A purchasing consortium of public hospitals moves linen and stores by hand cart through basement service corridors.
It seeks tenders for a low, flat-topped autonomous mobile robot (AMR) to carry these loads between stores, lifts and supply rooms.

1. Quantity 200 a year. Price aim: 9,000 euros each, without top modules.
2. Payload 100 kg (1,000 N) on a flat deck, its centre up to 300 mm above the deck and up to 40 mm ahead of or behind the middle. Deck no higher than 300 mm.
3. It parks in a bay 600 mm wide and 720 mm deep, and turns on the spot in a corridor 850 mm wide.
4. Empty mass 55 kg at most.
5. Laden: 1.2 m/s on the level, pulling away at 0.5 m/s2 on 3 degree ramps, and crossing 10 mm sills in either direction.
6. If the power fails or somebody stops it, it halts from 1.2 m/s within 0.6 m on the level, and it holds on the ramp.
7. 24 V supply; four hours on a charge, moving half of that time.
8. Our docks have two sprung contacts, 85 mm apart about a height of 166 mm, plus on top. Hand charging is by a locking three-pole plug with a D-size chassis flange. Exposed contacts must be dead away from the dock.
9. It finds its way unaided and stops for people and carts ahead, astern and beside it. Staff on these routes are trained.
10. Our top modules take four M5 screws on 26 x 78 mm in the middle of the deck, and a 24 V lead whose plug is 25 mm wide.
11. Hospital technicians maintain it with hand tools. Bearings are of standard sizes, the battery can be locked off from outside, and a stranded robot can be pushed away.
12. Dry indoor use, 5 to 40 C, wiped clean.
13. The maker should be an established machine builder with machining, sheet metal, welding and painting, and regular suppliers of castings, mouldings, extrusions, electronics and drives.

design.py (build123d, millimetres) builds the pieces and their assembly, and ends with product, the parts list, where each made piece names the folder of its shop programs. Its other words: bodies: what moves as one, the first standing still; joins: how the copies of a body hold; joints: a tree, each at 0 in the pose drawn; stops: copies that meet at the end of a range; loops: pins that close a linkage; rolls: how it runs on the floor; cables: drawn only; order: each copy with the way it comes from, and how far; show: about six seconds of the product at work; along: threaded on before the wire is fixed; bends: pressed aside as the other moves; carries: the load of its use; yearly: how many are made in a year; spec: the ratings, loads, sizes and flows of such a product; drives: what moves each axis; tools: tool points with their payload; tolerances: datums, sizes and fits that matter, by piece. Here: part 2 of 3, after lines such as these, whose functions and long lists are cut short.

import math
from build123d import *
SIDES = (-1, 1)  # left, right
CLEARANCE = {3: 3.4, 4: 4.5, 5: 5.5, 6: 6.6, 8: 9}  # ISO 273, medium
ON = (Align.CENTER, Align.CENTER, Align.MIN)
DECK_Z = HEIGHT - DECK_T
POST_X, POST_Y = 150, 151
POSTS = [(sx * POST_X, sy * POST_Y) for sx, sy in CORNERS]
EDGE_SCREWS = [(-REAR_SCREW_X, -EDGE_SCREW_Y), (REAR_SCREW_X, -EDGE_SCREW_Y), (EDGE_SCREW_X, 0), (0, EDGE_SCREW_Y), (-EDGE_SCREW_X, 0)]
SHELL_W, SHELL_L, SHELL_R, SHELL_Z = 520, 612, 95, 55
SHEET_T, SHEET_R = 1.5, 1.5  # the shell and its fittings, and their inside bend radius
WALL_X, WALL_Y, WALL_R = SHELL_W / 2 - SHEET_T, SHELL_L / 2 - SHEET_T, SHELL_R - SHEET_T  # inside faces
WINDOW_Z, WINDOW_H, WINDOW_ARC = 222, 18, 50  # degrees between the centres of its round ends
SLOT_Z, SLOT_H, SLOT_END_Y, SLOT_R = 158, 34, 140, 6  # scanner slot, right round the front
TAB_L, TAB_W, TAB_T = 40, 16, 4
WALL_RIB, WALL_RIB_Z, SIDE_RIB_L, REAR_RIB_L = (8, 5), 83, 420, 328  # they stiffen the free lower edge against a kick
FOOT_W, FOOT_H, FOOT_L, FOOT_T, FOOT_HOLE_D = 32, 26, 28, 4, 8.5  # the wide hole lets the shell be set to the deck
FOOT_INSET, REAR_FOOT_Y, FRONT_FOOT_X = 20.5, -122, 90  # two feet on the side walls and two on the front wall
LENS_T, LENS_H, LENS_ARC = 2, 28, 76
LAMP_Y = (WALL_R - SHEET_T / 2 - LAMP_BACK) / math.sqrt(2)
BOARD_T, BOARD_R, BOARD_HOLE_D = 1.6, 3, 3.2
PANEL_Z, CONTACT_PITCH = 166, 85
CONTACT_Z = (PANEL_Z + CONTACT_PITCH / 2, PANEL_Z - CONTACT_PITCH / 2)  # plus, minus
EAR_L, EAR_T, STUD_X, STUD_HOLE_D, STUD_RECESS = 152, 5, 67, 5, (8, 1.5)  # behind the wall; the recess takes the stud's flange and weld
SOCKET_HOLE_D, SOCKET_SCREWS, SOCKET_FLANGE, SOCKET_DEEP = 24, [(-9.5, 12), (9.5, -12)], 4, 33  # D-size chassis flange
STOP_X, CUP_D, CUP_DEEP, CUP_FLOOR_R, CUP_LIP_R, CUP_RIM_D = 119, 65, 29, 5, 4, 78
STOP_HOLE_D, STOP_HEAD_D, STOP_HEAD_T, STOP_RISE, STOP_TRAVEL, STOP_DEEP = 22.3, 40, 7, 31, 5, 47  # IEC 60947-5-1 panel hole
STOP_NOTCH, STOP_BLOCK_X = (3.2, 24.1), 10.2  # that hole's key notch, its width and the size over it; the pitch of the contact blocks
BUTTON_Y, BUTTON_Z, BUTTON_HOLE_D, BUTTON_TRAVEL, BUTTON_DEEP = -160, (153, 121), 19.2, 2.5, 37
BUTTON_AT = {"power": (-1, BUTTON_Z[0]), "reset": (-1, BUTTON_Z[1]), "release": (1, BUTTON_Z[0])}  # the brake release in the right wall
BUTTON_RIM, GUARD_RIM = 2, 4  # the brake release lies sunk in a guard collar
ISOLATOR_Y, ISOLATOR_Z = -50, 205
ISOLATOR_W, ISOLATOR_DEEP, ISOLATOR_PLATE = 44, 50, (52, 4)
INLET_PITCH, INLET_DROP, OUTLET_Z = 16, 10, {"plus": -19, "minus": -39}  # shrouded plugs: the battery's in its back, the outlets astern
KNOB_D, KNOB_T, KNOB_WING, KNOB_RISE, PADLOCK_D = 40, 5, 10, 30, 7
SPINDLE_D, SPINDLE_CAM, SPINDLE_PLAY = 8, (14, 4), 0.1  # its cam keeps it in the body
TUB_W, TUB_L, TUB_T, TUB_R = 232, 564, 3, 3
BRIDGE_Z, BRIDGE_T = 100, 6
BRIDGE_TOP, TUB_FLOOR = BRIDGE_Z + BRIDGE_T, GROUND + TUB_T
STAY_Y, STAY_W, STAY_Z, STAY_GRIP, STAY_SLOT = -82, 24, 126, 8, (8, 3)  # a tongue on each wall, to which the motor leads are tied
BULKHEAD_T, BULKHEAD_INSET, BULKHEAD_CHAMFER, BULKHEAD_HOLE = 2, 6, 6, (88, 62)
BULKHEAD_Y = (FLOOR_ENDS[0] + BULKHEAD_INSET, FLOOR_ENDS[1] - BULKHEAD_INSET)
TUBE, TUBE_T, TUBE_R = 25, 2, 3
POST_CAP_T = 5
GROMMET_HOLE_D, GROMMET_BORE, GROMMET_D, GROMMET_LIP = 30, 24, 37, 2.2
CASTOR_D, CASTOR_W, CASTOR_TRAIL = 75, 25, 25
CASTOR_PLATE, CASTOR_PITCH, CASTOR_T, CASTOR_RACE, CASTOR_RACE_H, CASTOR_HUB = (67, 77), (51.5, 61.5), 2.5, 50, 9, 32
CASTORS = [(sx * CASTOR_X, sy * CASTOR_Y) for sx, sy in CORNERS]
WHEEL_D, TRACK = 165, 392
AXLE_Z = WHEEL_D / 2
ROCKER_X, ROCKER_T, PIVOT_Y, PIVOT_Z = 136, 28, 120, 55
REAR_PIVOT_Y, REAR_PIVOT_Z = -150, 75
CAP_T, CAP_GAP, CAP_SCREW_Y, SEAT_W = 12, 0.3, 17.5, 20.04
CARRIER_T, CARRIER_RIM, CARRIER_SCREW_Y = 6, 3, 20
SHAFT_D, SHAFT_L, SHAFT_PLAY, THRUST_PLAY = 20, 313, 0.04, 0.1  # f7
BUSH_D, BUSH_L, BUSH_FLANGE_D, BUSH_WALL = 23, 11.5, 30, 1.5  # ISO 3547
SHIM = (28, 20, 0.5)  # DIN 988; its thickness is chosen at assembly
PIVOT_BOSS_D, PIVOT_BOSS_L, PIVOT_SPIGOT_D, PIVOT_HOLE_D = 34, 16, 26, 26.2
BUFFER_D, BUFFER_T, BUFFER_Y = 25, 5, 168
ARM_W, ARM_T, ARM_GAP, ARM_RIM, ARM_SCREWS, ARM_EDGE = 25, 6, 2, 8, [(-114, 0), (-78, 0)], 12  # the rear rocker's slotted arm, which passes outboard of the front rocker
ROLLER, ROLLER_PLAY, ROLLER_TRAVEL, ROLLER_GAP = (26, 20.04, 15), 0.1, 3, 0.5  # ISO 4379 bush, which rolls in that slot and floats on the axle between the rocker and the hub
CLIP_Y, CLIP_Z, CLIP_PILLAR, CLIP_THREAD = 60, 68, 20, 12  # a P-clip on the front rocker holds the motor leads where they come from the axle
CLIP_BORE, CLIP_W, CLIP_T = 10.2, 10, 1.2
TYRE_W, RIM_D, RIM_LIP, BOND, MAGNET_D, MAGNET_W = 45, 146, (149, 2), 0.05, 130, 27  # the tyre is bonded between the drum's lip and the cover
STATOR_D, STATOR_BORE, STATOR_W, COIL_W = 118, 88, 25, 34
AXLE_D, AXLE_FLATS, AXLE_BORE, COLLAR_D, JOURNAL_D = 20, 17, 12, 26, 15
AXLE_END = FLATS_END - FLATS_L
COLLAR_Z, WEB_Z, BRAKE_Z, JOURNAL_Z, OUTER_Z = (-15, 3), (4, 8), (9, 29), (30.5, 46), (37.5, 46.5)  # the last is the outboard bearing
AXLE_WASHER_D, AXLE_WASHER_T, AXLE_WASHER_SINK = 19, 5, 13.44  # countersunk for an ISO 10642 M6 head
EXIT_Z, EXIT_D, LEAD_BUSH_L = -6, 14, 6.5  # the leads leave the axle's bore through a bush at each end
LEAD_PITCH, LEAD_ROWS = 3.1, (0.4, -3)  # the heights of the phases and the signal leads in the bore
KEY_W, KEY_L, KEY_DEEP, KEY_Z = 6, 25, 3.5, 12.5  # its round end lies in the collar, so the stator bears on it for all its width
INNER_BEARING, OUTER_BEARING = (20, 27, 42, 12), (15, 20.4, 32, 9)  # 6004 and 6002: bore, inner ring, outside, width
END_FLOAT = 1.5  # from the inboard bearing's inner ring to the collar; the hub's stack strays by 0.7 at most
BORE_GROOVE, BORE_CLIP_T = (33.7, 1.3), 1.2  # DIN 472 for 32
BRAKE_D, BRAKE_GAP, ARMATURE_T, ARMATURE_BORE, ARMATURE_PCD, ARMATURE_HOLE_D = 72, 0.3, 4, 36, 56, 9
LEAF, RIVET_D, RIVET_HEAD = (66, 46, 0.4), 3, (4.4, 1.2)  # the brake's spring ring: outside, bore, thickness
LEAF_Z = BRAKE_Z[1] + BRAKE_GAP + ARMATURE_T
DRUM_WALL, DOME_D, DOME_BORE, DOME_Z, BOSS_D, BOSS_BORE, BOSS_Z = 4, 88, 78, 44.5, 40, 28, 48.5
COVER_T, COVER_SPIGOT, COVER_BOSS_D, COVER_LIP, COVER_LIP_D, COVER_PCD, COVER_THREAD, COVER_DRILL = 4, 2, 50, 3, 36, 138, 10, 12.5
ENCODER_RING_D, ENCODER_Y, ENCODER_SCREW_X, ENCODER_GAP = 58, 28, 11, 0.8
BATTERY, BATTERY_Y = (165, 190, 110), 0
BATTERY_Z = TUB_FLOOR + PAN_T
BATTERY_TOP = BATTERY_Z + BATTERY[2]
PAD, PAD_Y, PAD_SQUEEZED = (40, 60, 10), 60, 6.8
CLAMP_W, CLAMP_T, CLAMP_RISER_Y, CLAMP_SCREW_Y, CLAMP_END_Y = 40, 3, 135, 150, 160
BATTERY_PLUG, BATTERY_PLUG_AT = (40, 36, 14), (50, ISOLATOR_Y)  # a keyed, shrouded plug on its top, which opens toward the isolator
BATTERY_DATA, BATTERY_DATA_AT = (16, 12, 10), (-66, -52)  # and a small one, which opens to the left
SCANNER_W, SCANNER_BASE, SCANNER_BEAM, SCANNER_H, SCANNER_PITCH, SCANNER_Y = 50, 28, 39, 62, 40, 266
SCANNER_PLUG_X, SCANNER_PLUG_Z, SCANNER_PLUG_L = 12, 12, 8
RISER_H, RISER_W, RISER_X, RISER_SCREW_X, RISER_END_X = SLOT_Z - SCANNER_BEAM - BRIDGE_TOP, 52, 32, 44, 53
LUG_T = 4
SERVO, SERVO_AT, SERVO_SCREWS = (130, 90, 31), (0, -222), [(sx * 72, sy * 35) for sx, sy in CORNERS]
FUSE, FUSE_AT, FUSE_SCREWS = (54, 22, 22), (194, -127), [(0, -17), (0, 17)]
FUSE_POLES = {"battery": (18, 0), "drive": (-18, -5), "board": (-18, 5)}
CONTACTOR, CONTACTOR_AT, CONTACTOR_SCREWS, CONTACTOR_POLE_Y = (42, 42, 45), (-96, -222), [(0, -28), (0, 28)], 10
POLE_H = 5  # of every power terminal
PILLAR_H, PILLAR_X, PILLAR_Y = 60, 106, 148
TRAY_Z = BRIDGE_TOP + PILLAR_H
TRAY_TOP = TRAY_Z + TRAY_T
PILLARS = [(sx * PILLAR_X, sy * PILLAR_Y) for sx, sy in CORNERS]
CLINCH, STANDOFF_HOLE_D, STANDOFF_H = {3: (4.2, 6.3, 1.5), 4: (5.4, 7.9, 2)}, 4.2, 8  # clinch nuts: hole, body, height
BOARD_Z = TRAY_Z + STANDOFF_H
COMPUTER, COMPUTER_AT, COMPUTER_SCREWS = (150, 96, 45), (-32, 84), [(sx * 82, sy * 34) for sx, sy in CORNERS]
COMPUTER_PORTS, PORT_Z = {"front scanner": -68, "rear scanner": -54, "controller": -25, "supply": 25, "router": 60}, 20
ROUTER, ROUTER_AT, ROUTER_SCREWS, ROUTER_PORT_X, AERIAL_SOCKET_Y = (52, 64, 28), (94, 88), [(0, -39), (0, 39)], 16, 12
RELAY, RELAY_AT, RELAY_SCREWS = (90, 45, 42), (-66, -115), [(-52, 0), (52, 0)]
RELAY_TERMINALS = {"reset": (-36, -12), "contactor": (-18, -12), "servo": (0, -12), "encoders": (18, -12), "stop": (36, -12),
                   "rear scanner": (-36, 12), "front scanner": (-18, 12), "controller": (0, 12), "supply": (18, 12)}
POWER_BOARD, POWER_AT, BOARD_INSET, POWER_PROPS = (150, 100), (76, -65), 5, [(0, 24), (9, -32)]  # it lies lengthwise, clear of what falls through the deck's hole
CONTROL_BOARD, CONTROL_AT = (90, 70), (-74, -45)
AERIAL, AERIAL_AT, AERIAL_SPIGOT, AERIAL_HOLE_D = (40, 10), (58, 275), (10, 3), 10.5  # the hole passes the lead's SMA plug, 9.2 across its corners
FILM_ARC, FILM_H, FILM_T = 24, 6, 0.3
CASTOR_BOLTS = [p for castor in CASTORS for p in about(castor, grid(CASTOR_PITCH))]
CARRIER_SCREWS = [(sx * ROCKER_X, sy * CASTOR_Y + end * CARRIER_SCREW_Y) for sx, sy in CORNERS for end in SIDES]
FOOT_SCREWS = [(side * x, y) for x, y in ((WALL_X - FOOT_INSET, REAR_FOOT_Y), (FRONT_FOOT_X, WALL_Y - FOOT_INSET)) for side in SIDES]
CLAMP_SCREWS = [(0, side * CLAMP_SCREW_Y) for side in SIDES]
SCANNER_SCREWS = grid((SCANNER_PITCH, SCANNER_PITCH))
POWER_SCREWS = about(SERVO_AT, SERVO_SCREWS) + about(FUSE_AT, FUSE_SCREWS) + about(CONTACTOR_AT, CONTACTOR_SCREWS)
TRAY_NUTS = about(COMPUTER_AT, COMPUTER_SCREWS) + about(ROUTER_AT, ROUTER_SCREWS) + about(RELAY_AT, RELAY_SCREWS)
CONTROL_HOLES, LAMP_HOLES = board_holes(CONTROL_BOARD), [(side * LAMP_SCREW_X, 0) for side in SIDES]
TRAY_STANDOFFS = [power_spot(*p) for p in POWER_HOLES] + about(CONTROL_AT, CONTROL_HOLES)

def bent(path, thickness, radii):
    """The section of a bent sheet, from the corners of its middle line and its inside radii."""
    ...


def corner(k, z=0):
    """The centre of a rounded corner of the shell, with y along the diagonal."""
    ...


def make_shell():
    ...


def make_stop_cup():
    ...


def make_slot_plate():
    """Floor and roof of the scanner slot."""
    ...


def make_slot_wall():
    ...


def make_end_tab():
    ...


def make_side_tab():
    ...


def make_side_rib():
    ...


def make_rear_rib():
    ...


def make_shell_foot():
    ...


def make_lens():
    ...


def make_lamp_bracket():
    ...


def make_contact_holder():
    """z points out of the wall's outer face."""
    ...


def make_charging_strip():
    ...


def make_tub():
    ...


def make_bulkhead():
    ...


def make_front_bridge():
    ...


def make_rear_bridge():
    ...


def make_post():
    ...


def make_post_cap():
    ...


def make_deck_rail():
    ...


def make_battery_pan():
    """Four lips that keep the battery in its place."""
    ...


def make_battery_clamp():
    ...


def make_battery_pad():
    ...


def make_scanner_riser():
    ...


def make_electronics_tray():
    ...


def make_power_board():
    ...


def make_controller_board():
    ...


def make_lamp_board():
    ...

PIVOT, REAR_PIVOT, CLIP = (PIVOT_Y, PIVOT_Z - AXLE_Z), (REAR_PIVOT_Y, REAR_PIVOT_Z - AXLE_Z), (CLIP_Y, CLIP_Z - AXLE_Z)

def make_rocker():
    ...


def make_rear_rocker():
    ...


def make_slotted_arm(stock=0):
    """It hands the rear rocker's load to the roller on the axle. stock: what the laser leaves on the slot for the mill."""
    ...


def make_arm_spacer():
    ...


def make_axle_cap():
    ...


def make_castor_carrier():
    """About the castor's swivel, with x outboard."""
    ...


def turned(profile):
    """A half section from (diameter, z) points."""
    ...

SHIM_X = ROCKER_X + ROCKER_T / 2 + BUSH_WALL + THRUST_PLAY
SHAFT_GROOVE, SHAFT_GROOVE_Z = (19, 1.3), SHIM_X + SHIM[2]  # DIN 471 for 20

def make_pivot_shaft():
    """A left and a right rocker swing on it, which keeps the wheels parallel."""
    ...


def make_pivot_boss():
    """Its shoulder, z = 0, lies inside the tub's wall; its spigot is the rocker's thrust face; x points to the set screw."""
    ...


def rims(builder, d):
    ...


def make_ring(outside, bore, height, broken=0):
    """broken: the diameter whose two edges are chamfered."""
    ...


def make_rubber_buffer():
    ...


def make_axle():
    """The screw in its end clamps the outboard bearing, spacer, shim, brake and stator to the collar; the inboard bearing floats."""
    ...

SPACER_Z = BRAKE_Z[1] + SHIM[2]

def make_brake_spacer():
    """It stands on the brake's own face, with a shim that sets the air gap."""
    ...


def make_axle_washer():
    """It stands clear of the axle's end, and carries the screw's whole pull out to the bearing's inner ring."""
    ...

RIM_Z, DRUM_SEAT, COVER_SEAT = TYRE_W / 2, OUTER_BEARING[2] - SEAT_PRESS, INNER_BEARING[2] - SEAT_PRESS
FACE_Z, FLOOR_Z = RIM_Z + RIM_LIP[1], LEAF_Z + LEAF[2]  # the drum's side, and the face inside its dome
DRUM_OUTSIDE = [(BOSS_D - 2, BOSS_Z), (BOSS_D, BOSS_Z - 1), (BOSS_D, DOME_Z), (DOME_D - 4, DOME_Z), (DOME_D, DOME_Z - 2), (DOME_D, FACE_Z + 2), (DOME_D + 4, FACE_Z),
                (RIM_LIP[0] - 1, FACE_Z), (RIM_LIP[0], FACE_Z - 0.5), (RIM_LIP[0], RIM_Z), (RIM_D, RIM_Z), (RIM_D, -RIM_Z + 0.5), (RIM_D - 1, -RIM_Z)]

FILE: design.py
DRUM_INSIDE = [(MAGNET_D + 1, -RIM_Z), (MAGNET_D, -RIM_Z + 0.5), (MAGNET_D, MAGNET_W / 2), (MAGNET_D - 6, MAGNET_W / 2), (MAGNET_D - 6, FACE_Z - DRUM_WALL), (DOME_BORE, FACE_Z - DRUM_WALL),
               (DOME_BORE, FLOOR_Z), (OUTER_BEARING[2] + 1, FLOOR_Z), (DRUM_SEAT, FLOOR_Z + 0.5), (DRUM_SEAT, OUTER_Z[1]), (BOSS_BORE, OUTER_Z[1]), (BOSS_BORE, BOSS_Z)]


def bolt_circle(pcd, count):
    return [(pcd / 2 * math.cos(2 * math.pi * k / count), pcd / 2 * math.sin(2 * math.pi * k / count)) for k in range(count)]


COVER_SCREWS, LEAF_SCREWS, RIVETS = bolt_circle(COVER_PCD, 6), bolt_circle(ARMATURE_PCD, 6)[::2], bolt_circle(ARMATURE_PCD, 6)[1::2]


def make_wheel_drum():
    """The M6 holes clear the armature's rivets; unplugged, they take a dial gauge that reads its stroke, or a puller."""
    with BuildPart() as drum:  # the magnet seat H7; the bearing goes into the warmed drum
        revolve(turned(DRUM_OUTSIDE + DRUM_INSIDE), Axis.Z)
        with Locations((0, 0, OUTER_Z[0] - BORE_GROOVE[1])):
            Cylinder(BORE_GROOVE[0] / 2, BORE_GROOVE[1], align=ON, mode=Mode.SUBTRACT)
        with Locations(*[(x, y, -RIM_Z) for x, y in COVER_SCREWS]):
            Cylinder(4 / 2, COVER_THREAD, align=ON, mode=Mode.SUBTRACT)  # M4
            Cylinder(3.3 / 2, COVER_DRILL, align=ON, mode=Mode.SUBTRACT)
        with Locations(*LEAF_SCREWS):
            Hole(4 / 2)  # M4
        with Locations(*RIVETS):
            Hole(6 / 2)  # M6
    return drum.part


BEARING_Z = COLLAR_Z[0] - END_FLOAT - INNER_BEARING[3]
COVER_Z, SPIGOT_Z = -RIM_Z - COVER_T, -RIM_Z + COVER_SPIGOT
COVER_INSIDE = [(COVER_BOSS_D - 1, COLLAR_Z[0]), (COVER_BOSS_D - 0.05, COLLAR_Z[0] - 0.5), (COVER_BOSS_D - 0.05, SPIGOT_Z), (MAGNET_D - 1, SPIGOT_Z), (MAGNET_D - 0.04, SPIGOT_Z - 0.5),
                (MAGNET_D - 0.04, -RIM_Z), (RIM_LIP[0], -RIM_Z), (RIM_LIP[0], COVER_Z + 0.3)]
COVER_OUTSIDE = [(COVER_BOSS_D, BEARING_Z - COVER_LIP), (COVER_BOSS_D + 7, COVER_Z), (RIM_LIP[0] - 0.6, COVER_Z)]
COVER_BORE = [(INNER_BEARING[2] + 1, COLLAR_Z[0]), (COVER_SEAT, COLLAR_Z[0] - 0.5), (COVER_SEAT, BEARING_Z), (COVER_LIP_D, BEARING_Z), (COVER_LIP_D, BEARING_Z - COVER_LIP)]


def make_hub_cover():
    with BuildPart() as cover:  # the bearing goes into the warmed cover, down to the lip
        revolve(turned(COVER_INSIDE + COVER_OUTSIDE[::-1] + COVER_BORE[::-1]), Axis.Z)
        with Locations(*COVER_SCREWS):
            Hole(CLEARANCE[4] / 2)
    return cover.part


# ---------------------------------------------------------------- bought: hub parts


def keyed_bore():
    with BuildSketch() as bore:  # DIN 6885 hub
        Circle(AXLE_D / 2 + 0.01)
        Rectangle(AXLE_D / 2 + 2.8, KEY_W, align=(Align.MAX, Align.CENTER))
    return bore.sketch


def make_stator():
    bore = keyed_bore()
    with BuildPart() as stator:
        Cylinder(STATOR_D / 2, STATOR_W)
        with PolarLocations((STATOR_D + STATOR_BORE) / 4, 27):
            Box(11, 9, COIL_W)  # coils
        Hole(STATOR_BORE / 2)
        with BuildSketch(Plane.XY.offset(WEB_Z[0])):
            Circle(STATOR_BORE / 2)
            with PolarLocations(30, 2):
                Circle(10, mode=Mode.SUBTRACT)  # ways for the brake's lead
            with Locations(*[(side * ENCODER_SCREW_X, ENCODER_Y) for side in SIDES]):
                Circle(3 / 2, mode=Mode.SUBTRACT)
        extrude(amount=WEB_Z[1] - WEB_Z[0])
        with Locations((0, 0, COLLAR_Z[1])):
            Cylinder(17, BRAKE_Z[0] - COLLAR_Z[1], align=ON)
        extrude(bore, amount=COIL_W, mode=Mode.SUBTRACT)
        with Locations((0, 0, COLLAR_Z[1])):
            Cone(AXLE_D / 2 + 0.6, AXLE_D / 2 - 0.4, 1, align=ON, mode=Mode.SUBTRACT)  # lead-in
    return stator.part


def make_magnet_ring():
    with BuildPart() as ring:
        with BuildSketch():
            Circle(MAGNET_D / 2 - 0.03)
            Circle(MAGNET_D / 2 - 3, mode=Mode.SUBTRACT)
            with PolarLocations(STATOR_D / 2 + 0.6, 30):
                Rectangle(3, 10.5, align=(Align.MIN, Align.CENTER))
        extrude(amount=MAGNET_W / 2, both=True)
        chamfer(rims(ring, MAGNET_D - 0.06), 0.5)
    return ring.part


def make_brake_body():
    bore = keyed_bore()
    with BuildPart() as body:
        with Locations((0, 0, BRAKE_Z[0])):
            Cylinder(BRAKE_D / 2, BRAKE_Z[1] - BRAKE_Z[0], align=ON)
        chamfer(body.edges().group_by(Axis.Z)[0], 1)
        extrude(bore, amount=BRAKE_Z[1], mode=Mode.SUBTRACT)
    return body.part


def make_brake_armature():
    """It hangs on the spring ring by its three rivets, and is free of the drum; the ring's screws go in through its wide holes."""
    with BuildPart() as armature:
        with BuildSketch(Plane.XY.offset(LEAF_Z)):
            Circle(BRAKE_D / 2)
            Circle(ARMATURE_BORE / 2, mode=Mode.SUBTRACT)
            with Locations(*LEAF_SCREWS):
                Circle(ARMATURE_HOLE_D / 2, mode=Mode.SUBTRACT)
        extrude(amount=-ARMATURE_T)
        with Locations(*[(x, y, LEAF_Z) for x, y in RIVETS]):
            Cylinder(RIVET_D / 2, LEAF[2], align=ON)
            with Locations((0, 0, LEAF[2])):
                Cylinder(RIVET_HEAD[0] / 2, RIVET_HEAD[1], align=ON)
    return armature.part


def make_brake_spring():
    """With the coil off, the magnet draws the armature over the gap and waves the ring: 23 N, 160 MPa."""
    with BuildPart() as spring:
        with BuildSketch(Plane.XY.offset(LEAF_Z)):
            Circle(LEAF[0] / 2)
            Circle(LEAF[1] / 2, mode=Mode.SUBTRACT)
            with Locations(*LEAF_SCREWS):
                Circle(4.1 / 2, mode=Mode.SUBTRACT)
            with Locations(*RIVETS):
                Circle(RIVET_D / 2, mode=Mode.SUBTRACT)
        extrude(amount=LEAF[2])
    return spring.part


def make_encoder_ring():
    return make_ring(ENCODER_RING_D, COVER_BOSS_D, COLLAR_Z[0] - SPIGOT_Z, COVER_BOSS_D)


def make_encoder_head():
    with BuildPart() as head:
        with Locations((0, ENCODER_Y, WEB_Z[0] - 2)):
            Box(30, 10, 2, align=ON)
            with GridLocations(2 * ENCODER_SCREW_X, 0, 2, 1):
                Hole(CLEARANCE[3] / 2)
        with Locations((0, ENCODER_Y, COLLAR_Z[0] + ENCODER_GAP)):
            Box(14, 10, WEB_Z[0] - COLLAR_Z[0] - ENCODER_GAP, align=ON)
    return head.part


def make_tyre():
    with BuildPart() as tyre:
        Cylinder(WHEEL_D / 2, TYRE_W)
        fillet(tyre.edges().filter_by(GeomType.CIRCLE), 5)
        Hole(RIM_D / 2 + BOND)
    return tyre.part


def make_inner_ring(size):
    return make_ring(size[1], size[0], size[3], size[0])


def make_outer_ring(size):
    return make_ring(size[2], size[1] + 0.2, size[3], size[2])


def make_key():
    with BuildPart() as key:
        with BuildSketch():
            SlotOverall(KEY_L, KEY_W)
        extrude(amount=KEY_W)
    return key.part


def make_lead_bush():
    bore = EXIT_D - 1.8
    with BuildPart() as bush:
        revolve(turned([(bore + 0.6, -LEAD_BUSH_L), (EXIT_D - 0.6, -LEAD_BUSH_L), (EXIT_D - 0.05, 0.5 - LEAD_BUSH_L), (EXIT_D - 0.05, 0), (EXIT_D + 2, 0), (EXIT_D + 2, 1), (bore, 1), (bore, 0.5 - LEAD_BUSH_L)]), Axis.Z)
        fillet(rims(bush, bore).sort_by(Axis.Z)[-1], 1.5)
    return bush.part


def make_bush():
    with BuildPart() as bush:  # sold oversize: it takes its size from the rocker's bore
        with Locations((0, 0, BUSH_WALL - BUSH_L)):
            Cylinder(BUSH_D / 2, BUSH_L, align=ON)
        chamfer(bush.edges().group_by(Axis.Z)[0], 0.3)
        Cylinder(BUSH_FLANGE_D / 2, BUSH_WALL, align=ON)
        Hole(SHAFT_D / 2)
        fillet(rims(bush, SHAFT_D).sort_by(Axis.Z)[-1], 0.9 * BUSH_WALL)
    return bush.part


def make_bore_circlip():
    outer, back, lug, gap, hole = BORE_GROOVE[0] / 2, 3.2, 5.4, 6.6, 2.5
    with BuildPart() as clip:
        with BuildSketch():
            Circle(outer)
            with Locations((0, -0.2 * back)):
                Circle(outer - 0.8 * back, mode=Mode.SUBTRACT)
            with Locations((0, lug - outer)):
                Rectangle(gap + 4 * hole, lug, align=(Align.CENTER, Align.MAX))
            Circle(outer, mode=Mode.INTERSECT)
            Rectangle(gap, 2 * outer, align=(Align.CENTER, Align.MAX), mode=Mode.SUBTRACT)
            with Locations(*[(side * (gap / 2 + hole), lug - outer - 2) for side in SIDES]):
                Circle(hole / 2, mode=Mode.SUBTRACT)
        extrude(amount=BORE_CLIP_T)
    return clip.part


def make_circlip(groove, thickness, back, lug):
    with BuildPart() as clip:
        with BuildSketch():
            with Locations((0, 0.2 * back)):
                Circle(groove / 2 + 0.8 * back)
            with Locations((0, -0.3 * groove)):
                Rectangle(3 * lug, groove, align=(Align.CENTER, Align.MAX))
            Circle(groove / 2 + lug, mode=Mode.INTERSECT)
            Circle(groove / 2, mode=Mode.SUBTRACT)
            Rectangle(lug, groove, align=(Align.CENTER, Align.MAX), mode=Mode.SUBTRACT)
            with Locations(*[(side * lug, -math.sqrt((groove / 2 + lug / 2) ** 2 - lug**2)) for side in SIDES]):
                Circle(lug / 4, mode=Mode.SUBTRACT)
        extrude(amount=thickness)
    return clip.part


# ---------------------------------------------------------------- bought: castors; the wheel trails at -y

CASTOR_AXLE = (0, -CASTOR_TRAIL, CASTOR_D / 2 - BRIDGE_Z)
FORK_Z = -CASTOR_T - CASTOR_RACE_H


def make_castor_plate():
    with BuildPart() as plate:
        with BuildSketch():
            RectangleRounded(*CASTOR_PLATE, 6)
            with GridLocations(*CASTOR_PITCH, 2, 2):
                Circle(8.2 / 2, mode=Mode.SUBTRACT)
        extrude(amount=-CASTOR_T)
        pin = FORK_Z - CASTOR_T - 0.2
        revolve(turned([(0, -CASTOR_T), (36, -CASTOR_T), (46, FORK_Z + 4.6), (10, FORK_Z + 4.6), (10, pin), (15, pin), (10, pin - 2.4), (0, pin - 2.4)]), Axis.Z)  # upper race and king pin
    return plate.part


def make_castor_fork():
    half = (CASTOR_HUB + CASTOR_T) / 2
    with BuildPart() as fork:
        with BuildSketch(Plane.XZ):
            add(bent([(-half, -BRIDGE_Z), (-half, FORK_Z - CASTOR_T / 2), (half, FORK_Z - CASTOR_T / 2), (half, -BRIDGE_Z)], CASTOR_T, 3.75))
        extrude(amount=CASTOR_D, both=True)
        with BuildSketch(Plane.YZ):
            with Locations(CASTOR_AXLE[1:]):
                Circle(10.4)
            Polygon((CASTOR_RACE / 2, FORK_Z), (-CASTOR_RACE / 2, FORK_Z), (-CASTOR_TRAIL - 10, CASTOR_AXLE[2] + 2), (-CASTOR_TRAIL + 6, CASTOR_AXLE[2] - 8), (CASTOR_RACE / 2, FORK_Z - CASTOR_RACE_H), align=None)
        extrude(amount=CASTOR_D, both=True, mode=Mode.INTERSECT)
        with Locations((0, 0, FORK_Z)):
            Cone(CASTOR_RACE / 2, 23, 4.5, align=ON)  # lower race
            Cylinder(5.1, 3 * CASTOR_RACE_H, mode=Mode.SUBTRACT)
        with Locations(Location(CASTOR_AXLE, (0, 90, 0))):
            Cylinder(4, CASTOR_HUB + 2 * CASTOR_T)
        for side in SIDES:  # the axle bolt's head and nut
            with BuildSketch(Plane((side * (CASTOR_HUB / 2 + CASTOR_T), *CASTOR_AXLE[1:]), (0, 1, 0), (side, 0, 0))):
                RegularPolygon(6.5, 6, major_radius=False)
            extrude(amount=5.2)
    return fork.part


def make_castor_wheel():
    half = [(8.2, CASTOR_HUB / 2 - 0.2), (18, CASTOR_HUB / 2 - 0.2), (18, 5), (50, 5), (50, 11), (57, 11), (57, CASTOR_W / 2), (CASTOR_D, CASTOR_W / 2)]
    with BuildPart() as wheel:
        revolve(turned(half + [(d, -z) for d, z in half[::-1]]), Axis.Z)
        fillet(wheel.edges().filter_by(GeomType.CIRCLE).group_by(SortBy.RADIUS)[-1], 4)
    return wheel.part


# ---------------------------------------------------------------- bought: panel parts; z points out of the panel


def make_stop_body():
    with BuildPart() as body:
        revolve(turned([(0, -15), (22, -15), (22, 0), (29.5, 0), (29.5, 3), (20, 3), (20, 14), (0, 14)]), Axis.Z)
    return body.part


def make_stop_head():
    with BuildPart() as head:
        with Locations((0, 0, STOP_RISE - STOP_HEAD_T)):
            Cylinder(STOP_HEAD_D / 2, STOP_HEAD_T, align=ON)
        fillet(head.edges().group_by(Axis.Z)[-1], 3.5)
        with Locations((0, 0, STOP_RISE - STOP_HEAD_T)):
            with PolarLocations(STOP_HEAD_D / 2, 80, start_angle=2):
                Box(0.8, 0.7, 3, align=ON, mode=Mode.SUBTRACT)  # grip ribs
        with Locations((0, 0, 3 + STOP_TRAVEL)):
            Cylinder(14.5, STOP_RISE - STOP_HEAD_T - 3 - STOP_TRAVEL, align=ON)
            Cylinder(10.1, 11.5, align=ON, mode=Mode.SUBTRACT)
        with BuildSketch(Plane.XY.offset(STOP_RISE)):  # three sunk arrows: it is released clockwise
            for start in (50, 170, 290):
                with BuildLine():
                    sweep_line = CenterArc((0, 0), 13, start, 55)
                SlotArc(sweep_line, 1.8)
                with Locations(Location(sweep_line @ 0, (0, 0, start - 90))):
                    RegularPolygon(2.8, 3)
        extrude(amount=-0.5, mode=Mode.SUBTRACT)
    return head.part


def make_stop_nut():
    with BuildPart() as nut:
        Cylinder(14.5, 6, align=ON)
        with PolarLocations(14.5, 8):
            Box(2, 3, 12, mode=Mode.SUBTRACT)
        Hole(22 / 2)
    return nut.part


def make_stop_contacts():
    with BuildPart() as contacts:
        with Locations((0, 0, -19)):
            Box(31, 38, 10, align=ON)
        with Locations((0, 0, -15)):
            Cylinder(22 / 2, 6, align=ON, mode=Mode.SUBTRACT)
        with Locations(*[(k * STOP_BLOCK_X, 0, -STOP_DEEP) for k in (-1, 0, 1)]):
            Box(10, 38, STOP_DEEP - 19, align=ON)
            with GridLocations(0, 26, 1, 2):
                Cylinder(2.75, 3, align=ON, mode=Mode.SUBTRACT)  # terminal screws
    return contacts.part


def make_button_body(rim=BUTTON_RIM):
    with BuildPart() as body:
        revolve(turned([(0, -30), (17, -30), (17, -16), (19, -16), (19, 0), (22, 0), (22, rim - 1), (20, rim), (14.7 + 2 * (rim - BUTTON_RIM), rim), (14.7, BUTTON_RIM - 0.1), (14.7, -6), (0, -6)]), Axis.Z)
        with Locations((0, 0, -BUTTON_DEEP)):
            with GridLocations(4.75, 0, 3, 1):
                Box(0.5, 2.8, 7, align=ON)  # solder tabs
    return body.part


def make_button_cap():
    with BuildPart() as cap:
        with Locations((0, 0, BUTTON_TRAVEL - 6)):
            Cylinder(14.5 / 2, 8.3 - BUTTON_TRAVEL, align=ON)
        chamfer(cap.edges().group_by(Axis.Z)[-1], 0.3)
    return cap.part


def make_charge_socket():
    with BuildPart() as socket:
        with BuildSketch(Plane.XY.offset(-SHEET_T)):
            RectangleRounded(26, 31, 3.5)
            with Locations(*SOCKET_SCREWS):
                Circle(3.2 / 2, mode=Mode.SUBTRACT)
        extrude(amount=-SOCKET_FLANGE)
        with Locations((0, 0, -26)):
            Cylinder(SOCKET_HOLE_D / 2 - 0.2, 26.5, align=ON)
        with BuildSketch(Plane.XY.offset(0.5)):  # the plug's way in, with its keys
            Circle(9.3)
            Circle(6, mode=Mode.SUBTRACT)
            Circle(2.2)
            Rectangle(3.6, 10.6, align=(Align.CENTER, Align.MIN))
            with Locations((-9.3, 0)):
                Rectangle(2.6, 4)
        extrude(amount=-16, mode=Mode.SUBTRACT)
        with Locations((0, 0, -SOCKET_DEEP)):
            with GridLocations(4, 0, 3, 1):
                Box(0.8, 4.8, SOCKET_DEEP - 26, align=ON)  # flat tabs
    return socket.part


LUG_L, LUG_RING_T, LUG_SLEEVE_D, LUG_SLEEVE_L, LUG_LEAD_Z = 19, 0.8, 5.1, 10, 2.6  # DIN 46237 for M5 and 2.5 mm2


def make_ring_terminal():
    with BuildPart() as terminal:
        with BuildSketch():
            Circle(5)
            Rectangle(12, 6, align=(Align.MIN, Align.CENTER))
            Circle(5.3 / 2, mode=Mode.SUBTRACT)
        extrude(amount=LUG_RING_T)
        with BuildSketch(Plane.YZ.offset(LUG_L - LUG_SLEEVE_L)):
            with Locations((0, LUG_LEAD_Z)):
                Circle(LUG_SLEEVE_D / 2)
        extrude(amount=LUG_SLEEVE_L)
    return terminal.part


# ---------------------------------------------------------------- bought: electrics


def make_case(size, screws, radius=3):
    """A closed case with a lug under each of its screws."""
    with BuildPart() as case:
        with BuildSketch():
            RectangleRounded(*size[:2], radius)
        extrude(amount=size[2])
        with BuildSketch():
            for x, y in screws:
                sideways = abs(x) > size[0] / 2
                with Locations((x / 2, y) if sideways else (x, y / 2)):
                    SlotCenterToCenter(abs(x if sideways else y), 12, rotation=0 if sideways else 90)
            with Locations(*screws):
                Circle(CLEARANCE[4] / 2, mode=Mode.SUBTRACT)
        extrude(amount=LUG_T)
    return case.part


MOTOR_TERMINAL_X, MOTOR_TERMINAL_Z = (34, 44, 54), STAY_Z - BRIDGE_TOP  # the phases below; encoder, Hall sensors and brake above
SERVO_POLES = {"plus": (-48, 4), "minus": (52, 20), "minus on": (30, 20), "logic": (8, 20), "bus": (-10, 20), "encoders": (-29, 20), "torque off": (-48, 20)}


def make_servo_drive():
    case = make_case(SERVO, SERVO_SCREWS)
    with BuildPart() as servo:
        add(case)
        with Locations((-8, -20, SERVO[2])):
            with GridLocations(7, 0, 13, 1):
                Box(3.5, 36, 10, mode=Mode.SUBTRACT)  # cooling ribs
        with Locations(*[(x, y, SERVO[2]) for x, y in SERVO_POLES.values()]):
            Box(12, 12, POLE_H, align=ON)
        with Locations(*[(side * x, SERVO[1] / 2, MOTOR_TERMINAL_Z) for side in SIDES for x in MOTOR_TERMINAL_X]):
            Box(8, 2 * POLE_H, 18)
    return servo.part


def make_fuse_holder():
    case = make_case(FUSE, FUSE_SCREWS)
    with BuildPart() as holder:
        add(case)
        with Locations(*[(x, y, FUSE[2]) for x, y in FUSE_POLES.values()]):
            Box(12, 8, POLE_H, align=ON)
    return holder.part


def make_contactor():
    case = make_case(CONTACTOR, CONTACTOR_SCREWS, 15)
    with BuildPart() as contactor:
        add(case)
        with Locations((0, 0, CONTACTOR[2])):
            with GridLocations(0, 2 * CONTACTOR_POLE_Y, 1, 2):
                Cylinder(5, POLE_H, align=ON)
            with Locations((14, 0)):
                Box(6, 14, POLE_H, align=ON)  # plug of the coil and the mirror contact
    return contactor.part


def make_isolator_body():
    """The dial plate and its barrel; z points out of the cup's floor."""
    (plate, height), cam = ISOLATOR_PLATE, -SPINDLE_CAM[1] - SPINDLE_PLAY
    with BuildPart() as body:
        revolve(turned([(0, -15), (22, -15), (22, 0), (plate, 0), (plate, height - 1), (plate - 2, height), (0, height)]), Axis.Z)
        Box(STOP_NOTCH[1] - STOP_HOLE_D / 2 - 0.2, STOP_NOTCH[0] - 0.3, SHEET_T - 0.3, align=(Align.MIN, Align.CENTER, Align.MAX))  # its key
        Cylinder(SPINDLE_D / 2 + SPINDLE_PLAY, height, align=ON, mode=Mode.SUBTRACT)
        with Locations((0, 0, cam - SPINDLE_PLAY)):
            Cylinder(SPINDLE_CAM[0] / 2 + SPINDLE_PLAY, SPINDLE_CAM[1] + 2 * SPINDLE_PLAY, align=ON, mode=Mode.SUBTRACT)
        with Locations((0, 0, height)):
            with PolarLocations((plate + KNOB_D) / 4 - 0.5, 2, start_angle=90, angular_range=-180):
                Box(4, 1.5, 1, mode=Mode.SUBTRACT)  # the marks for on and off
    return body.part


def make_isolator_knob():
    foot = ISOLATOR_PLATE[1] + SPINDLE_PLAY
    with BuildPart() as knob:
        with BuildSketch(Plane.XY.offset(foot)):
            Polygon(*[(side * KNOB_WING * taper / 2, end * (KNOB_D / 2 - 1)) for side, end, taper in ((-1, -1, 1), (1, -1, 1), (1, 1, 0.5), (-1, 1, 0.5))], align=None)
        extrude(amount=KNOB_RISE - foot)
        fillet(knob.edges().group_by(Axis.Z)[-1], 2)
        with Locations(Location((0, 0, KNOB_RISE - PADLOCK_D), (0, 90, 0))):
            Cylinder(PADLOCK_D / 2, KNOB_D, mode=Mode.SUBTRACT)  # a padlock here holds it at off
        with Locations((0, 0, foot)):
            Cylinder(KNOB_D / 2, KNOB_T, align=ON)
        with Locations((0, 0, -SPINDLE_CAM[1] - SPINDLE_PLAY)):
            Cylinder(SPINDLE_CAM[0] / 2, SPINDLE_CAM[1], align=ON)
            Cylinder(SPINDLE_D / 2, SPINDLE_CAM[1] + SPINDLE_PLAY + foot, align=ON)
    return knob.part


def make_isolator_contacts():
    with BuildPart() as contacts:
        with BuildSketch(Plane.XY.offset(-ISOLATOR_DEEP)):
            RectangleRounded(ISOLATOR_W, ISOLATOR_W, 3)
        extrude(amount=ISOLATOR_DEEP - 9)
        with Locations((0, 0, -15)):
            Cylinder(22 / 2, 6, align=ON, mode=Mode.SUBTRACT)
        with Locations(*[(side * INLET_PITCH / 2, -INLET_DROP, -ISOLATOR_DEEP) for side in SIDES]):
            Box(10, 10, 2 * POLE_H)
        with Locations(*[(-ISOLATOR_W / 2, -INLET_DROP, z) for z in OUTLET_Z.values()]):
            Box(2 * POLE_H, 10, 10)
    return contacts.part


def make_safety_relay():
    case = make_case(RELAY, RELAY_SCREWS, 1)
    with BuildPart() as relay:
        add(case)
        with Locations(*[(x, y, RELAY[2]) for x, y in RELAY_TERMINALS.values()]):
            Box(14, 14, POLE_H, align=ON)
    return relay.part


def make_computer():
    case = make_case(COMPUTER, COMPUTER_SCREWS)
    with BuildPart() as computer:
        add(case)
        with Locations((0, 0, COMPUTER[2])):
            with GridLocations(8, 0, 17, 1):
                Box(5, COMPUTER[1], 20, mode=Mode.SUBTRACT)  # cooling ribs
        with Locations(*[(x, -COMPUTER[1] / 2, PORT_Z) for x in COMPUTER_PORTS.values()]):
            Box(12, 2 * POLE_H, 11)
    return computer.part


def make_router():
    case = make_case(ROUTER, ROUTER_SCREWS)
    with BuildPart() as router:
        add(case)
        with Locations(*[(side * ROUTER_PORT_X, -ROUTER[1] / 2, PORT_Z) for side in SIDES]):
            Box(12, 2 * POLE_H, 11)
        with Locations(*[(0, side * AERIAL_SOCKET_Y, ROUTER[2]) for side in SIDES]):
            Cylinder(4, POLE_H, align=ON)  # SMA
    return router.part


def make_aerial():
    with BuildPart() as aerial:
        Cylinder(AERIAL[0] / 2, AERIAL[1], align=ON)
        fillet(aerial.edges().group_by(Axis.Z)[-1], 4)
        with Locations((0, 0, -AERIAL_SPIGOT[1])):
            Cylinder(AERIAL_SPIGOT[0] / 2, AERIAL_SPIGOT[1], align=ON)
    return aerial.part


def make_film_aerial():
    with BuildPart() as film:
        with BuildSketch(Plane.YZ.rotated((0, 0, -FILM_ARC / 2))):
            with Locations((WALL_R - LENS_T - FILM_T / 2, 0)):
                Rectangle(FILM_T, FILM_H)
        revolve(axis=Axis.Z, revolution_arc=FILM_ARC)
    return film.part


TIE_INSIDE = (TUB_T + 3 * LEAD_PITCH + 0.3, STAY_GRIP + 0.3)  # round the tongue and the leads


def make_cable_tie():
    with BuildPart() as tie:
        with BuildSketch(Plane.XZ):
            RectangleRounded(TIE_INSIDE[0] + 2.4, TIE_INSIDE[1] + 2.4, 1.7)
            RectangleRounded(*TIE_INSIDE, 0.5, mode=Mode.SUBTRACT)
        extrude(amount=3.6 / 2, both=True)
        with Locations((-TIE_INSIDE[0] / 2, 0, 0)):
            Box(4.6, 6.2, 6.4, align=(Align.MAX, Align.CENTER, Align.CENTER))  # ratchet head
    return tie.part


LEADS_Z = AXLE_Z + sum(LEAD_ROWS) / 2  # the middle of the bundle
CLIP_X = ROCKER_X - ROCKER_T / 2 - CLIP_PILLAR


def make_lead_clip():
    """Its screw stands on z; x points up to the loop."""
    with BuildPart() as clip:
        with BuildSketch(Plane.XZ):
            with Locations((LEADS_Z - CLIP_Z, 0)):
                Rectangle(LEADS_Z - CLIP_Z + CLIP_W / 2, 2 * CLIP_T, align=(Align.MAX, Align.MIN))
            with Locations((LEADS_Z - CLIP_Z, CLIP_BORE / 2 + CLIP_T)):
                Circle(CLIP_BORE / 2 + CLIP_T)
                Circle(CLIP_BORE / 2, mode=Mode.SUBTRACT)
        extrude(amount=CLIP_W / 2, both=True)
        Hole(5.3 / 2)
    return clip.part


def make_battery():
    with BuildPart() as battery:
        Box(*BATTERY, align=ON)
        fillet(battery.edges(), 4)
        for size, place in ((BATTERY_PLUG, BATTERY_PLUG_AT), (BATTERY_DATA, BATTERY_DATA_AT)):
            with Locations((*place, BATTERY[2])):
                Box(*size, align=ON)
    return battery.part

def make_scanner():
    with BuildPart() as scanner:
        with BuildSketch():
            RectangleRounded(SCANNER_W, SCANNER_W, 4)
        extrude(amount=SCANNER_BASE)
        revolve(turned([(0, SCANNER_BASE), (48, SCANNER_BASE), (43, SCANNER_H - 12), (46, SCANNER_H - 12), (46, SCANNER_H - 2), (42, SCANNER_H), (0, SCANNER_H)]), Axis.Z)
        with GridLocations(SCANNER_PITCH, SCANNER_PITCH, 2, 2):
            Cylinder(3 / 2, 7, align=ON, mode=Mode.SUBTRACT)
        with BuildSketch(Plane.XZ.offset(SCANNER_W / 2)):
            with Locations(*[(side * SCANNER_PLUG_X, SCANNER_PLUG_Z) for side in SIDES]):
                Circle(5)
        extrude(amount=SCANNER_PLUG_L)
    return scanner.part


# ---------------------------------------------------------------- bought: fasteners

CAP_HEAD = {3: (5.5, 2.5), 4: (7, 3), 5: (8.5, 4), 6: (10, 5), 8: (13, 6)}  # diameter, key
BUTTON_HEAD = {3: (5.7, 2), 4: (7.6, 2.5), 5: (9.5, 3), 6: (10.5, 4), 8: (14, 5)}


def make_screw(d, length, head, key):
    """head: its (diameter, z) points, from the shank to the top."""
    top = head[-1][1]
    with BuildPart() as screw:
        revolve(turned([(0, -length), (0.8 * d, -length), (d, 0.1 * d - length), *head, (0, top)]), Axis.Z)
        with BuildSketch(Plane.XY.offset(top)):
            RegularPolygon(key / 2, 6, major_radius=False)
        extrude(amount=-0.4 * d, mode=Mode.SUBTRACT)
    return screw.part


def make_cap_screw(d, length):
    across, key = CAP_HEAD[d]
    return make_screw(d, length, [(d, 0), (across, 0), (across, 0.9 * d), (0.9 * across, d)], key)


def make_button_screw(d, length):
    across, key = BUTTON_HEAD[d]
    return make_screw(d, length, [(d, 0), (across, 0), (across, 0.08 * d), (0.8 * across, 0.36 * d), (0.45 * across, 0.55 * d)], key)


def make_countersunk_screw(d, length):
    return make_screw(d, length, [(d, -0.62 * d), (2.24 * d, 0)], CAP_HEAD[d - 1][1])


def make_set_screw(d, length):
    return make_screw(d, length, [(d, -0.1 * d), (0.8 * d, 0)], d / 2)


def make_nut(d, flats, height, collar=0):
    with BuildPart() as nut:
        with BuildSketch():
            RegularPolygon(flats / 2, 6, major_radius=False)
        extrude(amount=height)
        if collar:
            with Locations((0, 0, height)):
                Cone(0.47 * flats, 0.4 * flats, collar, align=ON)  # holds the nylon insert
        Hole(d / 2)
    return nut.part


def make_weld_stud(d, length):
    with BuildPart() as stud:
        revolve(turned([(0, 0), (d + 1.5, 0), (d + 1.5, 1), (d, 1), (d, length - 0.4), (d - 0.8, length), (0, length)]), Axis.Z)
    return stud.part


PILLAR_SIZES = {5: (8, 8, 10), 6: (10, 10, 12)}  # across flats, stud, depth of thread


def make_pillar(d, height):
    flats, stud, deep = PILLAR_SIZES[d]
    with BuildPart() as pillar:
        with BuildSketch():
            RegularPolygon(flats / 2, 6, major_radius=False)
        extrude(amount=height)
        with Locations((0, 0, -stud)):
            Cylinder(d / 2, stud, align=ON)
        with Locations((0, 0, height)):
            Hole(d / 2, deep)
    return pillar.part


def make_clinch_nut(d):
    hole, body, height = CLINCH[d]
    with BuildPart() as nut:
        revolve(turned([(d, -0.9), (hole, -0.9), (hole, 0), (body, 0), (body, height), (d, height)]), Axis.Z)
    return nut.part


def make_grommet():
    with BuildPart() as grommet:  # for 2 mm sheet, which lies from z = 0 up
        revolve(turned([(GROMMET_BORE, -GROMMET_LIP), (GROMMET_D, -GROMMET_LIP), (GROMMET_D, 0), (GROMMET_HOLE_D, 0), (GROMMET_HOLE_D, 2), (GROMMET_D, 2), (GROMMET_D, 2 + GROMMET_LIP), (GROMMET_BORE, 2 + GROMMET_LIP)]), Axis.Z)
        fillet([e for z in (0, -1) for e in grommet.edges().group_by(Axis.Z)[z].filter_by(GeomType.CIRCLE)], 0.9)
    return grommet.part


# ---------------------------------------------------------------- places

UP, DOWN, AHEAD, ASTERN = (0, 0, 1), (0, 0, -1), (0, 1, 0), (0, -1, 0)


def facing(point, way, across=None):
    """A place whose z points that way."""
    return Plane(point, across or ((1, 0, 0) if abs(way[0]) < 0.5 else (0, 1, 0)), way).location


def level(places, z, way=UP):
    return [facing((x, y, z), way) for x, y in places]


def inside(places, offsets, z=0, way=UP):
    """The same pattern in each of several places."""
    return [place * spot for place in places for spot in level(offsets, z, way)]


MIDDLE = [(0, 0)]
HUBS = [facing((side * TRACK / 2, 0, AXLE_Z), (side, 0, 0), UP) for side in SIDES]
ROCKERS = [facing((side * ROCKER_X, 0, AXLE_Z), (1, 0, 0)) for side in SIDES]
SHAFT_ENDS = [facing((0, y, z), (side, 0, 0), screw) for y, z, screw in ((PIVOT_Y, PIVOT_Z, UP), (REAR_PIVOT_Y, REAR_PIVOT_Z, DOWN)) for side in SIDES]
ARMS = [facing((side * (ROCKER_X + ROCKER_T / 2), 0, AXLE_Z), (side, 0, 0)) for side in SIDES]  # on the rockers' outboard faces
CLIPS = [facing((side * CLIP_X, CLIP_Y, CLIP_Z), (-side, 0, 0), UP) for side in SIDES]
CONTACTS = [facing((0, -SHELL_L / 2, z), ASTERN) for z in CONTACT_Z]
SOCKET = facing((0, -SHELL_L / 2, PANEL_Z), ASTERN)
CUP = facing((STOP_X, CUP_DEEP - SHELL_L / 2, PANEL_Z), ASTERN)
ISOLATOR = facing((SHELL_W / 2 - CUP_DEEP, ISOLATOR_Y, ISOLATOR_Z), (1, 0, 0))
BUTTONS = [facing((side * SHELL_W / 2, BUTTON_Y, z), (side, 0, 0)) for side, z in BUTTON_AT.values()]
LAMPS = [corner(k, WINDOW_Z) for k in range(4)]
LAMP_BOARDS = [lamp * facing((0, LAMP_Y - SHEET_T / 2 - BOARD_T, 0), AHEAD) for lamp in LAMPS]
HOLDER_BACK = -SHEET_T - EAR_T
LUGS = inside(CONTACTS, MIDDLE, HOLDER_BACK - 3.5, DOWN)  # between two nuts, so that no plastic lies in the joint
RISERS = [facing((0, SCANNER_Y, BRIDGE_TOP), UP), facing((0, -SCANNER_Y, BRIDGE_Z), DOWN)]
SCANNERS = inside(RISERS, MIDDLE, RISER_H)
FEET = [Location((x, y, BRIDGE_TOP), (0, 0, turn)) * Location((FOOT_INSET, 0, 0)) for (x, y), turn in zip(FOOT_SCREWS, (180, 0, 90, 90))]
STUDS = [(side * STUD_X, 0) for side in SIDES]
CAP_Z = AXLE_Z - AXLE_FLATS / 2 - CAP_T


def copies_at(places, piece):
    return [place * piece for place in places]


if __name__ == "__main__":
    assembly = Compound(children=[
        Location((0, 0, 0)) * make_tub(),  # Tub-1
        *copies_at([facing((0, y + BULKHEAD_T / 2, 0), ASTERN) for y in BULKHEAD_Y], make_bulkhead()),  # Bulkhead
        *copies_at(inside(SHAFT_ENDS, MIDDLE, TUB_W / 2 - TUB_T), make_pivot_boss()),  # Pivot boss
        Location((0, BATTERY_Y, TUB_FLOOR)) * make_battery_pan(),  # Battery pan-1
        Location((0, 0, BRIDGE_Z)) * make_front_bridge(),  # Front bridge-1
        Location((0, 0, BRIDGE_Z)) * make_rear_bridge(),  # Rear bridge-1
        *copies_at(level(POSTS, BRIDGE_TOP), make_post()),  # Post
        *copies_at(level(POSTS, DECK_Z - POST_CAP_T), make_post_cap()),  # Post cap
        *copies_at([Location((side * POST_X, 0, DECK_Z - TUBE / 2)) for side in SIDES], make_deck_rail()),  # Deck rail
        *copies_at(level(CASTORS, BRIDGE_Z), make_castor_plate()),  # Castor plate
        *copies_at(level(CASTORS, BRIDGE_Z), make_castor_fork()),  # Castor fork
        *copies_at([place * facing(CASTOR_AXLE, (1, 0, 0)) for place in level(CASTORS, BRIDGE_Z)], make_castor_wheel()),  # Castor wheel
        *copies_at(level(CASTOR_BOLTS, BRIDGE_Z - CASTOR_T, DOWN), make_button_screw(8, 20)),  # Castor bolt
        *copies_at(level(CASTOR_BOLTS, BRIDGE_TOP), make_nut(8, 13, 6.8, 2.4)),  # Castor locknut
        *copies_at(SHAFT_ENDS[1::2], make_pivot_shaft()),  # Pivot shaft
        *copies_at([end * facing(((SHAFT_D - SHAFT_PLAY) / 2 + 8, 0, TUB_W / 2 - TUB_T - PIVOT_BOSS_L / 2), (1, 0, 0)) for end in SHAFT_ENDS], make_set_screw(6, 8)),  # Shaft set screw
        *copies_at(ROCKERS, make_rocker()),  # Rocker
        *copies_at(ROCKERS, make_rear_rocker()),  # Rear rocker
        *copies_at([rocker * facing((*pivot, side * ROCKER_T / 2), (0, 0, side)) for pivot in (PIVOT, REAR_PIVOT) for rocker in ROCKERS for side in SIDES], make_bush()),  # Pivot bush
        *copies_at(ARMS, make_arm_spacer()),  # Arm spacer
        *copies_at(inside(ARMS, MIDDLE, ARM_GAP), make_slotted_arm()),  # Slotted arm
        *copies_at(inside(ARMS, ARM_SCREWS, ARM_GAP + ARM_T), make_button_screw(8, 25)),  # Arm screw
        *copies_at(inside(ARMS, MIDDLE, ROLLER_GAP), make_ring(*ROLLER, ROLLER[0])),  # Axle roller
        *copies_at(inside(CLIPS, MIDDLE, -CLIP_PILLAR), make_pillar(5, CLIP_PILLAR)),  # Clip pillar
        *copies_at(CLIPS, make_lead_clip()),  # Lead clip
        *copies_at(inside(CLIPS, MIDDLE, 2 * CLIP_T), make_button_screw(5, 10)),  # Clip screw
        *copies_at(inside(SHAFT_ENDS, MIDDLE, SHIM_X), make_ring(*SHIM)),  # Pivot shim
        *copies_at(inside(SHAFT_ENDS, MIDDLE, SHAFT_GROOVE_Z + 0.05), make_circlip(SHAFT_GROOVE[0], 1.2, 2.6, 4)),  # Shaft circlip
        *copies_at([Location((x, y, BRIDGE_Z), (0, 0, 180 * (x < 0))) for x, y in CASTORS], make_castor_carrier()),  # Castor carrier
        *copies_at(level(CARRIER_SCREWS, BRIDGE_Z + CARRIER_T), make_cap_screw(8, 20)),  # Carrier screw
        *copies_at([Location((side * ROCKER_X, 0, CAP_Z)) for side in SIDES], make_axle_cap()),  # Axle cap
        *copies_at(level([(side * ROCKER_X, end * CAP_SCREW_Y) for side in SIDES for end in SIDES], CAP_Z, DOWN), make_cap_screw(6, 25)),  # Cap screw
        *copies_at(level([(side * ROCKER_X, BUFFER_Y) for side in SIDES], BRIDGE_Z - BUFFER_T), make_rubber_buffer()),  # Rubber buffer
        *copies_at(HUBS, make_axle()),  # Axle
        *copies_at([hub * facing((KEY_DEEP - AXLE_D / 2, 0, KEY_Z), (-1, 0, 0), UP) for hub in HUBS], make_key()),  # Axle key
        *copies_at([hub * mouth for hub in HUBS for mouth in (facing((COLLAR_D / 2, 0, EXIT_Z), (1, 0, 0)), facing((0, 0, AXLE_END), DOWN))], make_lead_bush()),  # Lead bush
        *copies_at(HUBS, make_stator()),  # Motor stator
        *copies_at(HUBS, make_encoder_head()),  # Encoder head
        *copies_at(inside(HUBS, [(side * ENCODER_SCREW_X, ENCODER_Y) for side in SIDES], WEB_Z[0] - 2, DOWN), make_cap_screw(3, 6)),  # Encoder screw
        *copies_at(HUBS, make_brake_body()),  # Brake body
        *copies_at(inside(HUBS, MIDDLE, BRAKE_Z[1]), make_ring(*SHIM)),  # Brake shim
        *copies_at(inside(HUBS, MIDDLE, SPACER_Z), make_brake_spacer()),  # Brake spacer
        *copies_at(inside(HUBS, MIDDLE, OUTER_Z[1]), make_axle_washer()),  # Axle washer
        *copies_at(inside(HUBS, MIDDLE, OUTER_Z[1] + AXLE_WASHER_T), make_countersunk_screw(6, 16)),  # Axle screw
        *copies_at(inside(HUBS, MIDDLE, BEARING_Z), make_inner_ring(INNER_BEARING)),  # Inboard bearing inner ring
        *copies_at(inside(HUBS, MIDDLE, BEARING_Z), make_outer_ring(INNER_BEARING)),  # Inboard bearing outer ring
        *copies_at(inside(HUBS, MIDDLE, OUTER_Z[0]), make_inner_ring(OUTER_BEARING)),  # Outboard bearing inner ring
        *copies_at(inside(HUBS, MIDDLE, OUTER_Z[0]), make_outer_ring(OUTER_BEARING)),  # Outboard bearing outer ring
        *copies_at(inside(HUBS, MIDDLE, OUTER_Z[0] - BORE_GROOVE[1] + 0.05), make_bore_circlip()),  # Bearing circlip
        *copies_at(HUBS, make_wheel_drum()),  # Wheel drum
        *copies_at(HUBS, make_tyre()),  # Tyre
        *copies_at(HUBS, make_magnet_ring()),  # Motor rotor
        *copies_at(HUBS, make_brake_armature()),  # Brake armature
        *copies_at(HUBS, make_brake_spring()),  # Brake spring
        *copies_at(inside(HUBS, LEAF_SCREWS, LEAF_Z, DOWN), make_button_screw(4, 8)),  # Brake spring screw
        *copies_at(inside(HUBS, RIVETS, DOME_Z), make_button_screw(6, 8)),  # Drum plug
        *copies_at(HUBS, make_hub_cover()),  # Hub cover
        *copies_at(inside(HUBS, MIDDLE, SPIGOT_Z), make_encoder_ring()),  # Encoder ring
        *copies_at(inside(HUBS, COVER_SCREWS, COVER_Z, DOWN), make_button_screw(4, 12)),  # Cover screw
        Location((0, BATTERY_Y, BATTERY_Z)) * make_battery(),  # Battery-1
        *copies_at(level([(0, BATTERY_Y + side * PAD_Y) for side in SIDES], BATTERY_TOP + PAD_SQUEEZED - PAD[2]), make_battery_pad()),  # Battery pad
        Location((0, 0, 0)) * make_battery_clamp(),  # Battery clamp-1
        *copies_at(level(CLAMP_SCREWS, BRIDGE_TOP + CLAMP_T), make_cap_screw(5, 8)),  # Bracket screw
        *copies_at(RISERS, make_scanner_riser()),  # Scanner riser
        *copies_at(inside(RISERS, [(side * RISER_SCREW_X, 0) for side in SIDES], SHEET_T), make_cap_screw(5, 6)),  # Riser screw
        *copies_at(SCANNERS, make_scanner()),  # Laser scanner
        *copies_at(inside(SCANNERS, SCANNER_SCREWS, -SHEET_T, DOWN), make_button_screw(3, 6)),  # Scanner screw
        Location((*SERVO_AT, BRIDGE_TOP)) * make_servo_drive(),  # Servo drive-1
        Location((*FUSE_AT, BRIDGE_TOP)) * make_fuse_holder(),  # Fuse block-1
        Location((*CONTACTOR_AT, BRIDGE_TOP)) * make_contactor(),  # Drive contactor-1
        *copies_at(level(POWER_SCREWS, BRIDGE_TOP + LUG_T), make_cap_screw(4, 8)),  # Power part screw
        *copies_at(level(PILLARS, BRIDGE_TOP), make_pillar(6, PILLAR_H)),  # Tray pillar
        Location((0, 0, TRAY_Z)) * make_electronics_tray(),  # Electronics tray-1
        *copies_at(level(PILLARS, TRAY_TOP), make_button_screw(6, 10)),  # Tray screw
        *copies_at(level(TRAY_NUTS, TRAY_Z, DOWN), make_clinch_nut(4)),  # Clinch nut
        *copies_at(level(TRAY_STANDOFFS, TRAY_Z), make_ring(STANDOFF_HOLE_D, 3, STANDOFF_H)),  # Board standoff
        facing((-BULKHEAD_HOLE[0], BULKHEAD_Y[0] + BULKHEAD_T / 2, BULKHEAD_HOLE[1]), ASTERN) * make_grommet(),  # Grommet-1
        *copies_at([Location((side * (TUB_W / 2 + 0.15 - TIE_INSIDE[0] / 2), STAY_Y, STAY_Z), (0, 0, 180 * (side > 0))) for side in SIDES], make_cable_tie()),  # Cable tie
        Location((*COMPUTER_AT, TRAY_TOP)) * make_computer(),  # Navigation computer-1
        Location((*ROUTER_AT, TRAY_TOP)) * make_router(),  # Wireless router-1
        Location((*RELAY_AT, TRAY_TOP)) * make_safety_relay(),  # Safety relay-1
        *copies_at(level(TRAY_NUTS, TRAY_TOP + LUG_T), make_cap_screw(4, 10)),  # Unit screw
        Location((*POWER_AT, BOARD_Z), (0, 0, 90)) * make_power_board(),  # Power board-1
        Location((*CONTROL_AT, BOARD_Z)) * make_controller_board(),  # Controller board-1
        *copies_at(level(TRAY_STANDOFFS, BOARD_Z + BOARD_T), make_button_screw(3, 6)),  # Board screw
        Location((0, 0, 0)) * make_shell(),  # Shell-1
        *copies_at([CUP, ISOLATOR], make_stop_cup()),  # Stop cup
        *copies_at([Location((0, 0, z)) for z in (SLOT_Z - SLOT_H / 2 - SHEET_T, SLOT_Z + SLOT_H / 2)], make_slot_plate()),  # Slot plate
        Location((0, 0, SLOT_Z - SLOT_H / 2)) * make_slot_wall(),  # Slot wall-1
        *copies_at([Location((x, math.copysign(WALL_Y, y), DECK_Z - TAB_T), (0, 0, 180 * (y < 0))) for x, y in EDGE_SCREWS if y], make_end_tab()),  # End tab
        *copies_at([Location((side * WALL_X, 0, DECK_Z - TAB_T), (0, 0, -90 * side)) for side in SIDES], make_side_tab()),  # Side tab
        *copies_at(FEET, make_shell_foot()),  # Shell foot
        *copies_at(level(FOOT_SCREWS, BRIDGE_TOP + FOOT_T), make_ring(12, 6.4, 1.6)),  # Foot washer
        *copies_at(level(FOOT_SCREWS, BRIDGE_TOP + FOOT_T + 1.6), make_cap_screw(6, 12)),  # Foot screw
        *copies_at([Location((side * (WALL_X - WALL_RIB[0] / 2), 0, WALL_RIB_Z), (0, 0, 90)) for side in SIDES], make_side_rib()),  # Side rib
        Location((0, WALL_RIB[0] / 2 - WALL_Y, WALL_RIB_Z)) * make_rear_rib(),  # Rear rib-1
        *copies_at(LAMPS, make_lamp_bracket()),  # Lamp bracket
        *copies_at(inside(LAMP_BOARDS, LAMP_HOLES, BOARD_T + SHEET_T), make_clinch_nut(3)),  # Lamp nut
        *copies_at(LAMPS, make_lens()),  # Lens
        Location((*AERIAL_AT, SLOT_Z - SLOT_H / 2)) * make_aerial(),  # Aerial-1
        LAMPS[1] * make_film_aerial(),  # Film aerial-1
        *copies_at(LAMP_BOARDS, make_lamp_board()),  # Lamp board
        *copies_at(inside(LAMP_BOARDS, LAMP_HOLES, 0, DOWN), make_button_screw(3, 5)),  # Lamp screw
        *copies_at(CONTACTS, make_contact_holder()),  # Contact holder
        *copies_at(inside(CONTACTS, STUDS, -SHEET_T, DOWN), make_weld_stud(4, 12)),  # Holder stud
        *copies_at(inside(CONTACTS, STUDS, HOLDER_BACK, DOWN), make_ring(12, 4.3, 1)),  # Holder washer
        *copies_at(inside(CONTACTS, STUDS, HOLDER_BACK - 1, DOWN), make_nut(4, 7, 3.2, 1.8)),  # Holder nut
        *copies_at(CONTACTS, make_charging_strip()),  # Charging strip
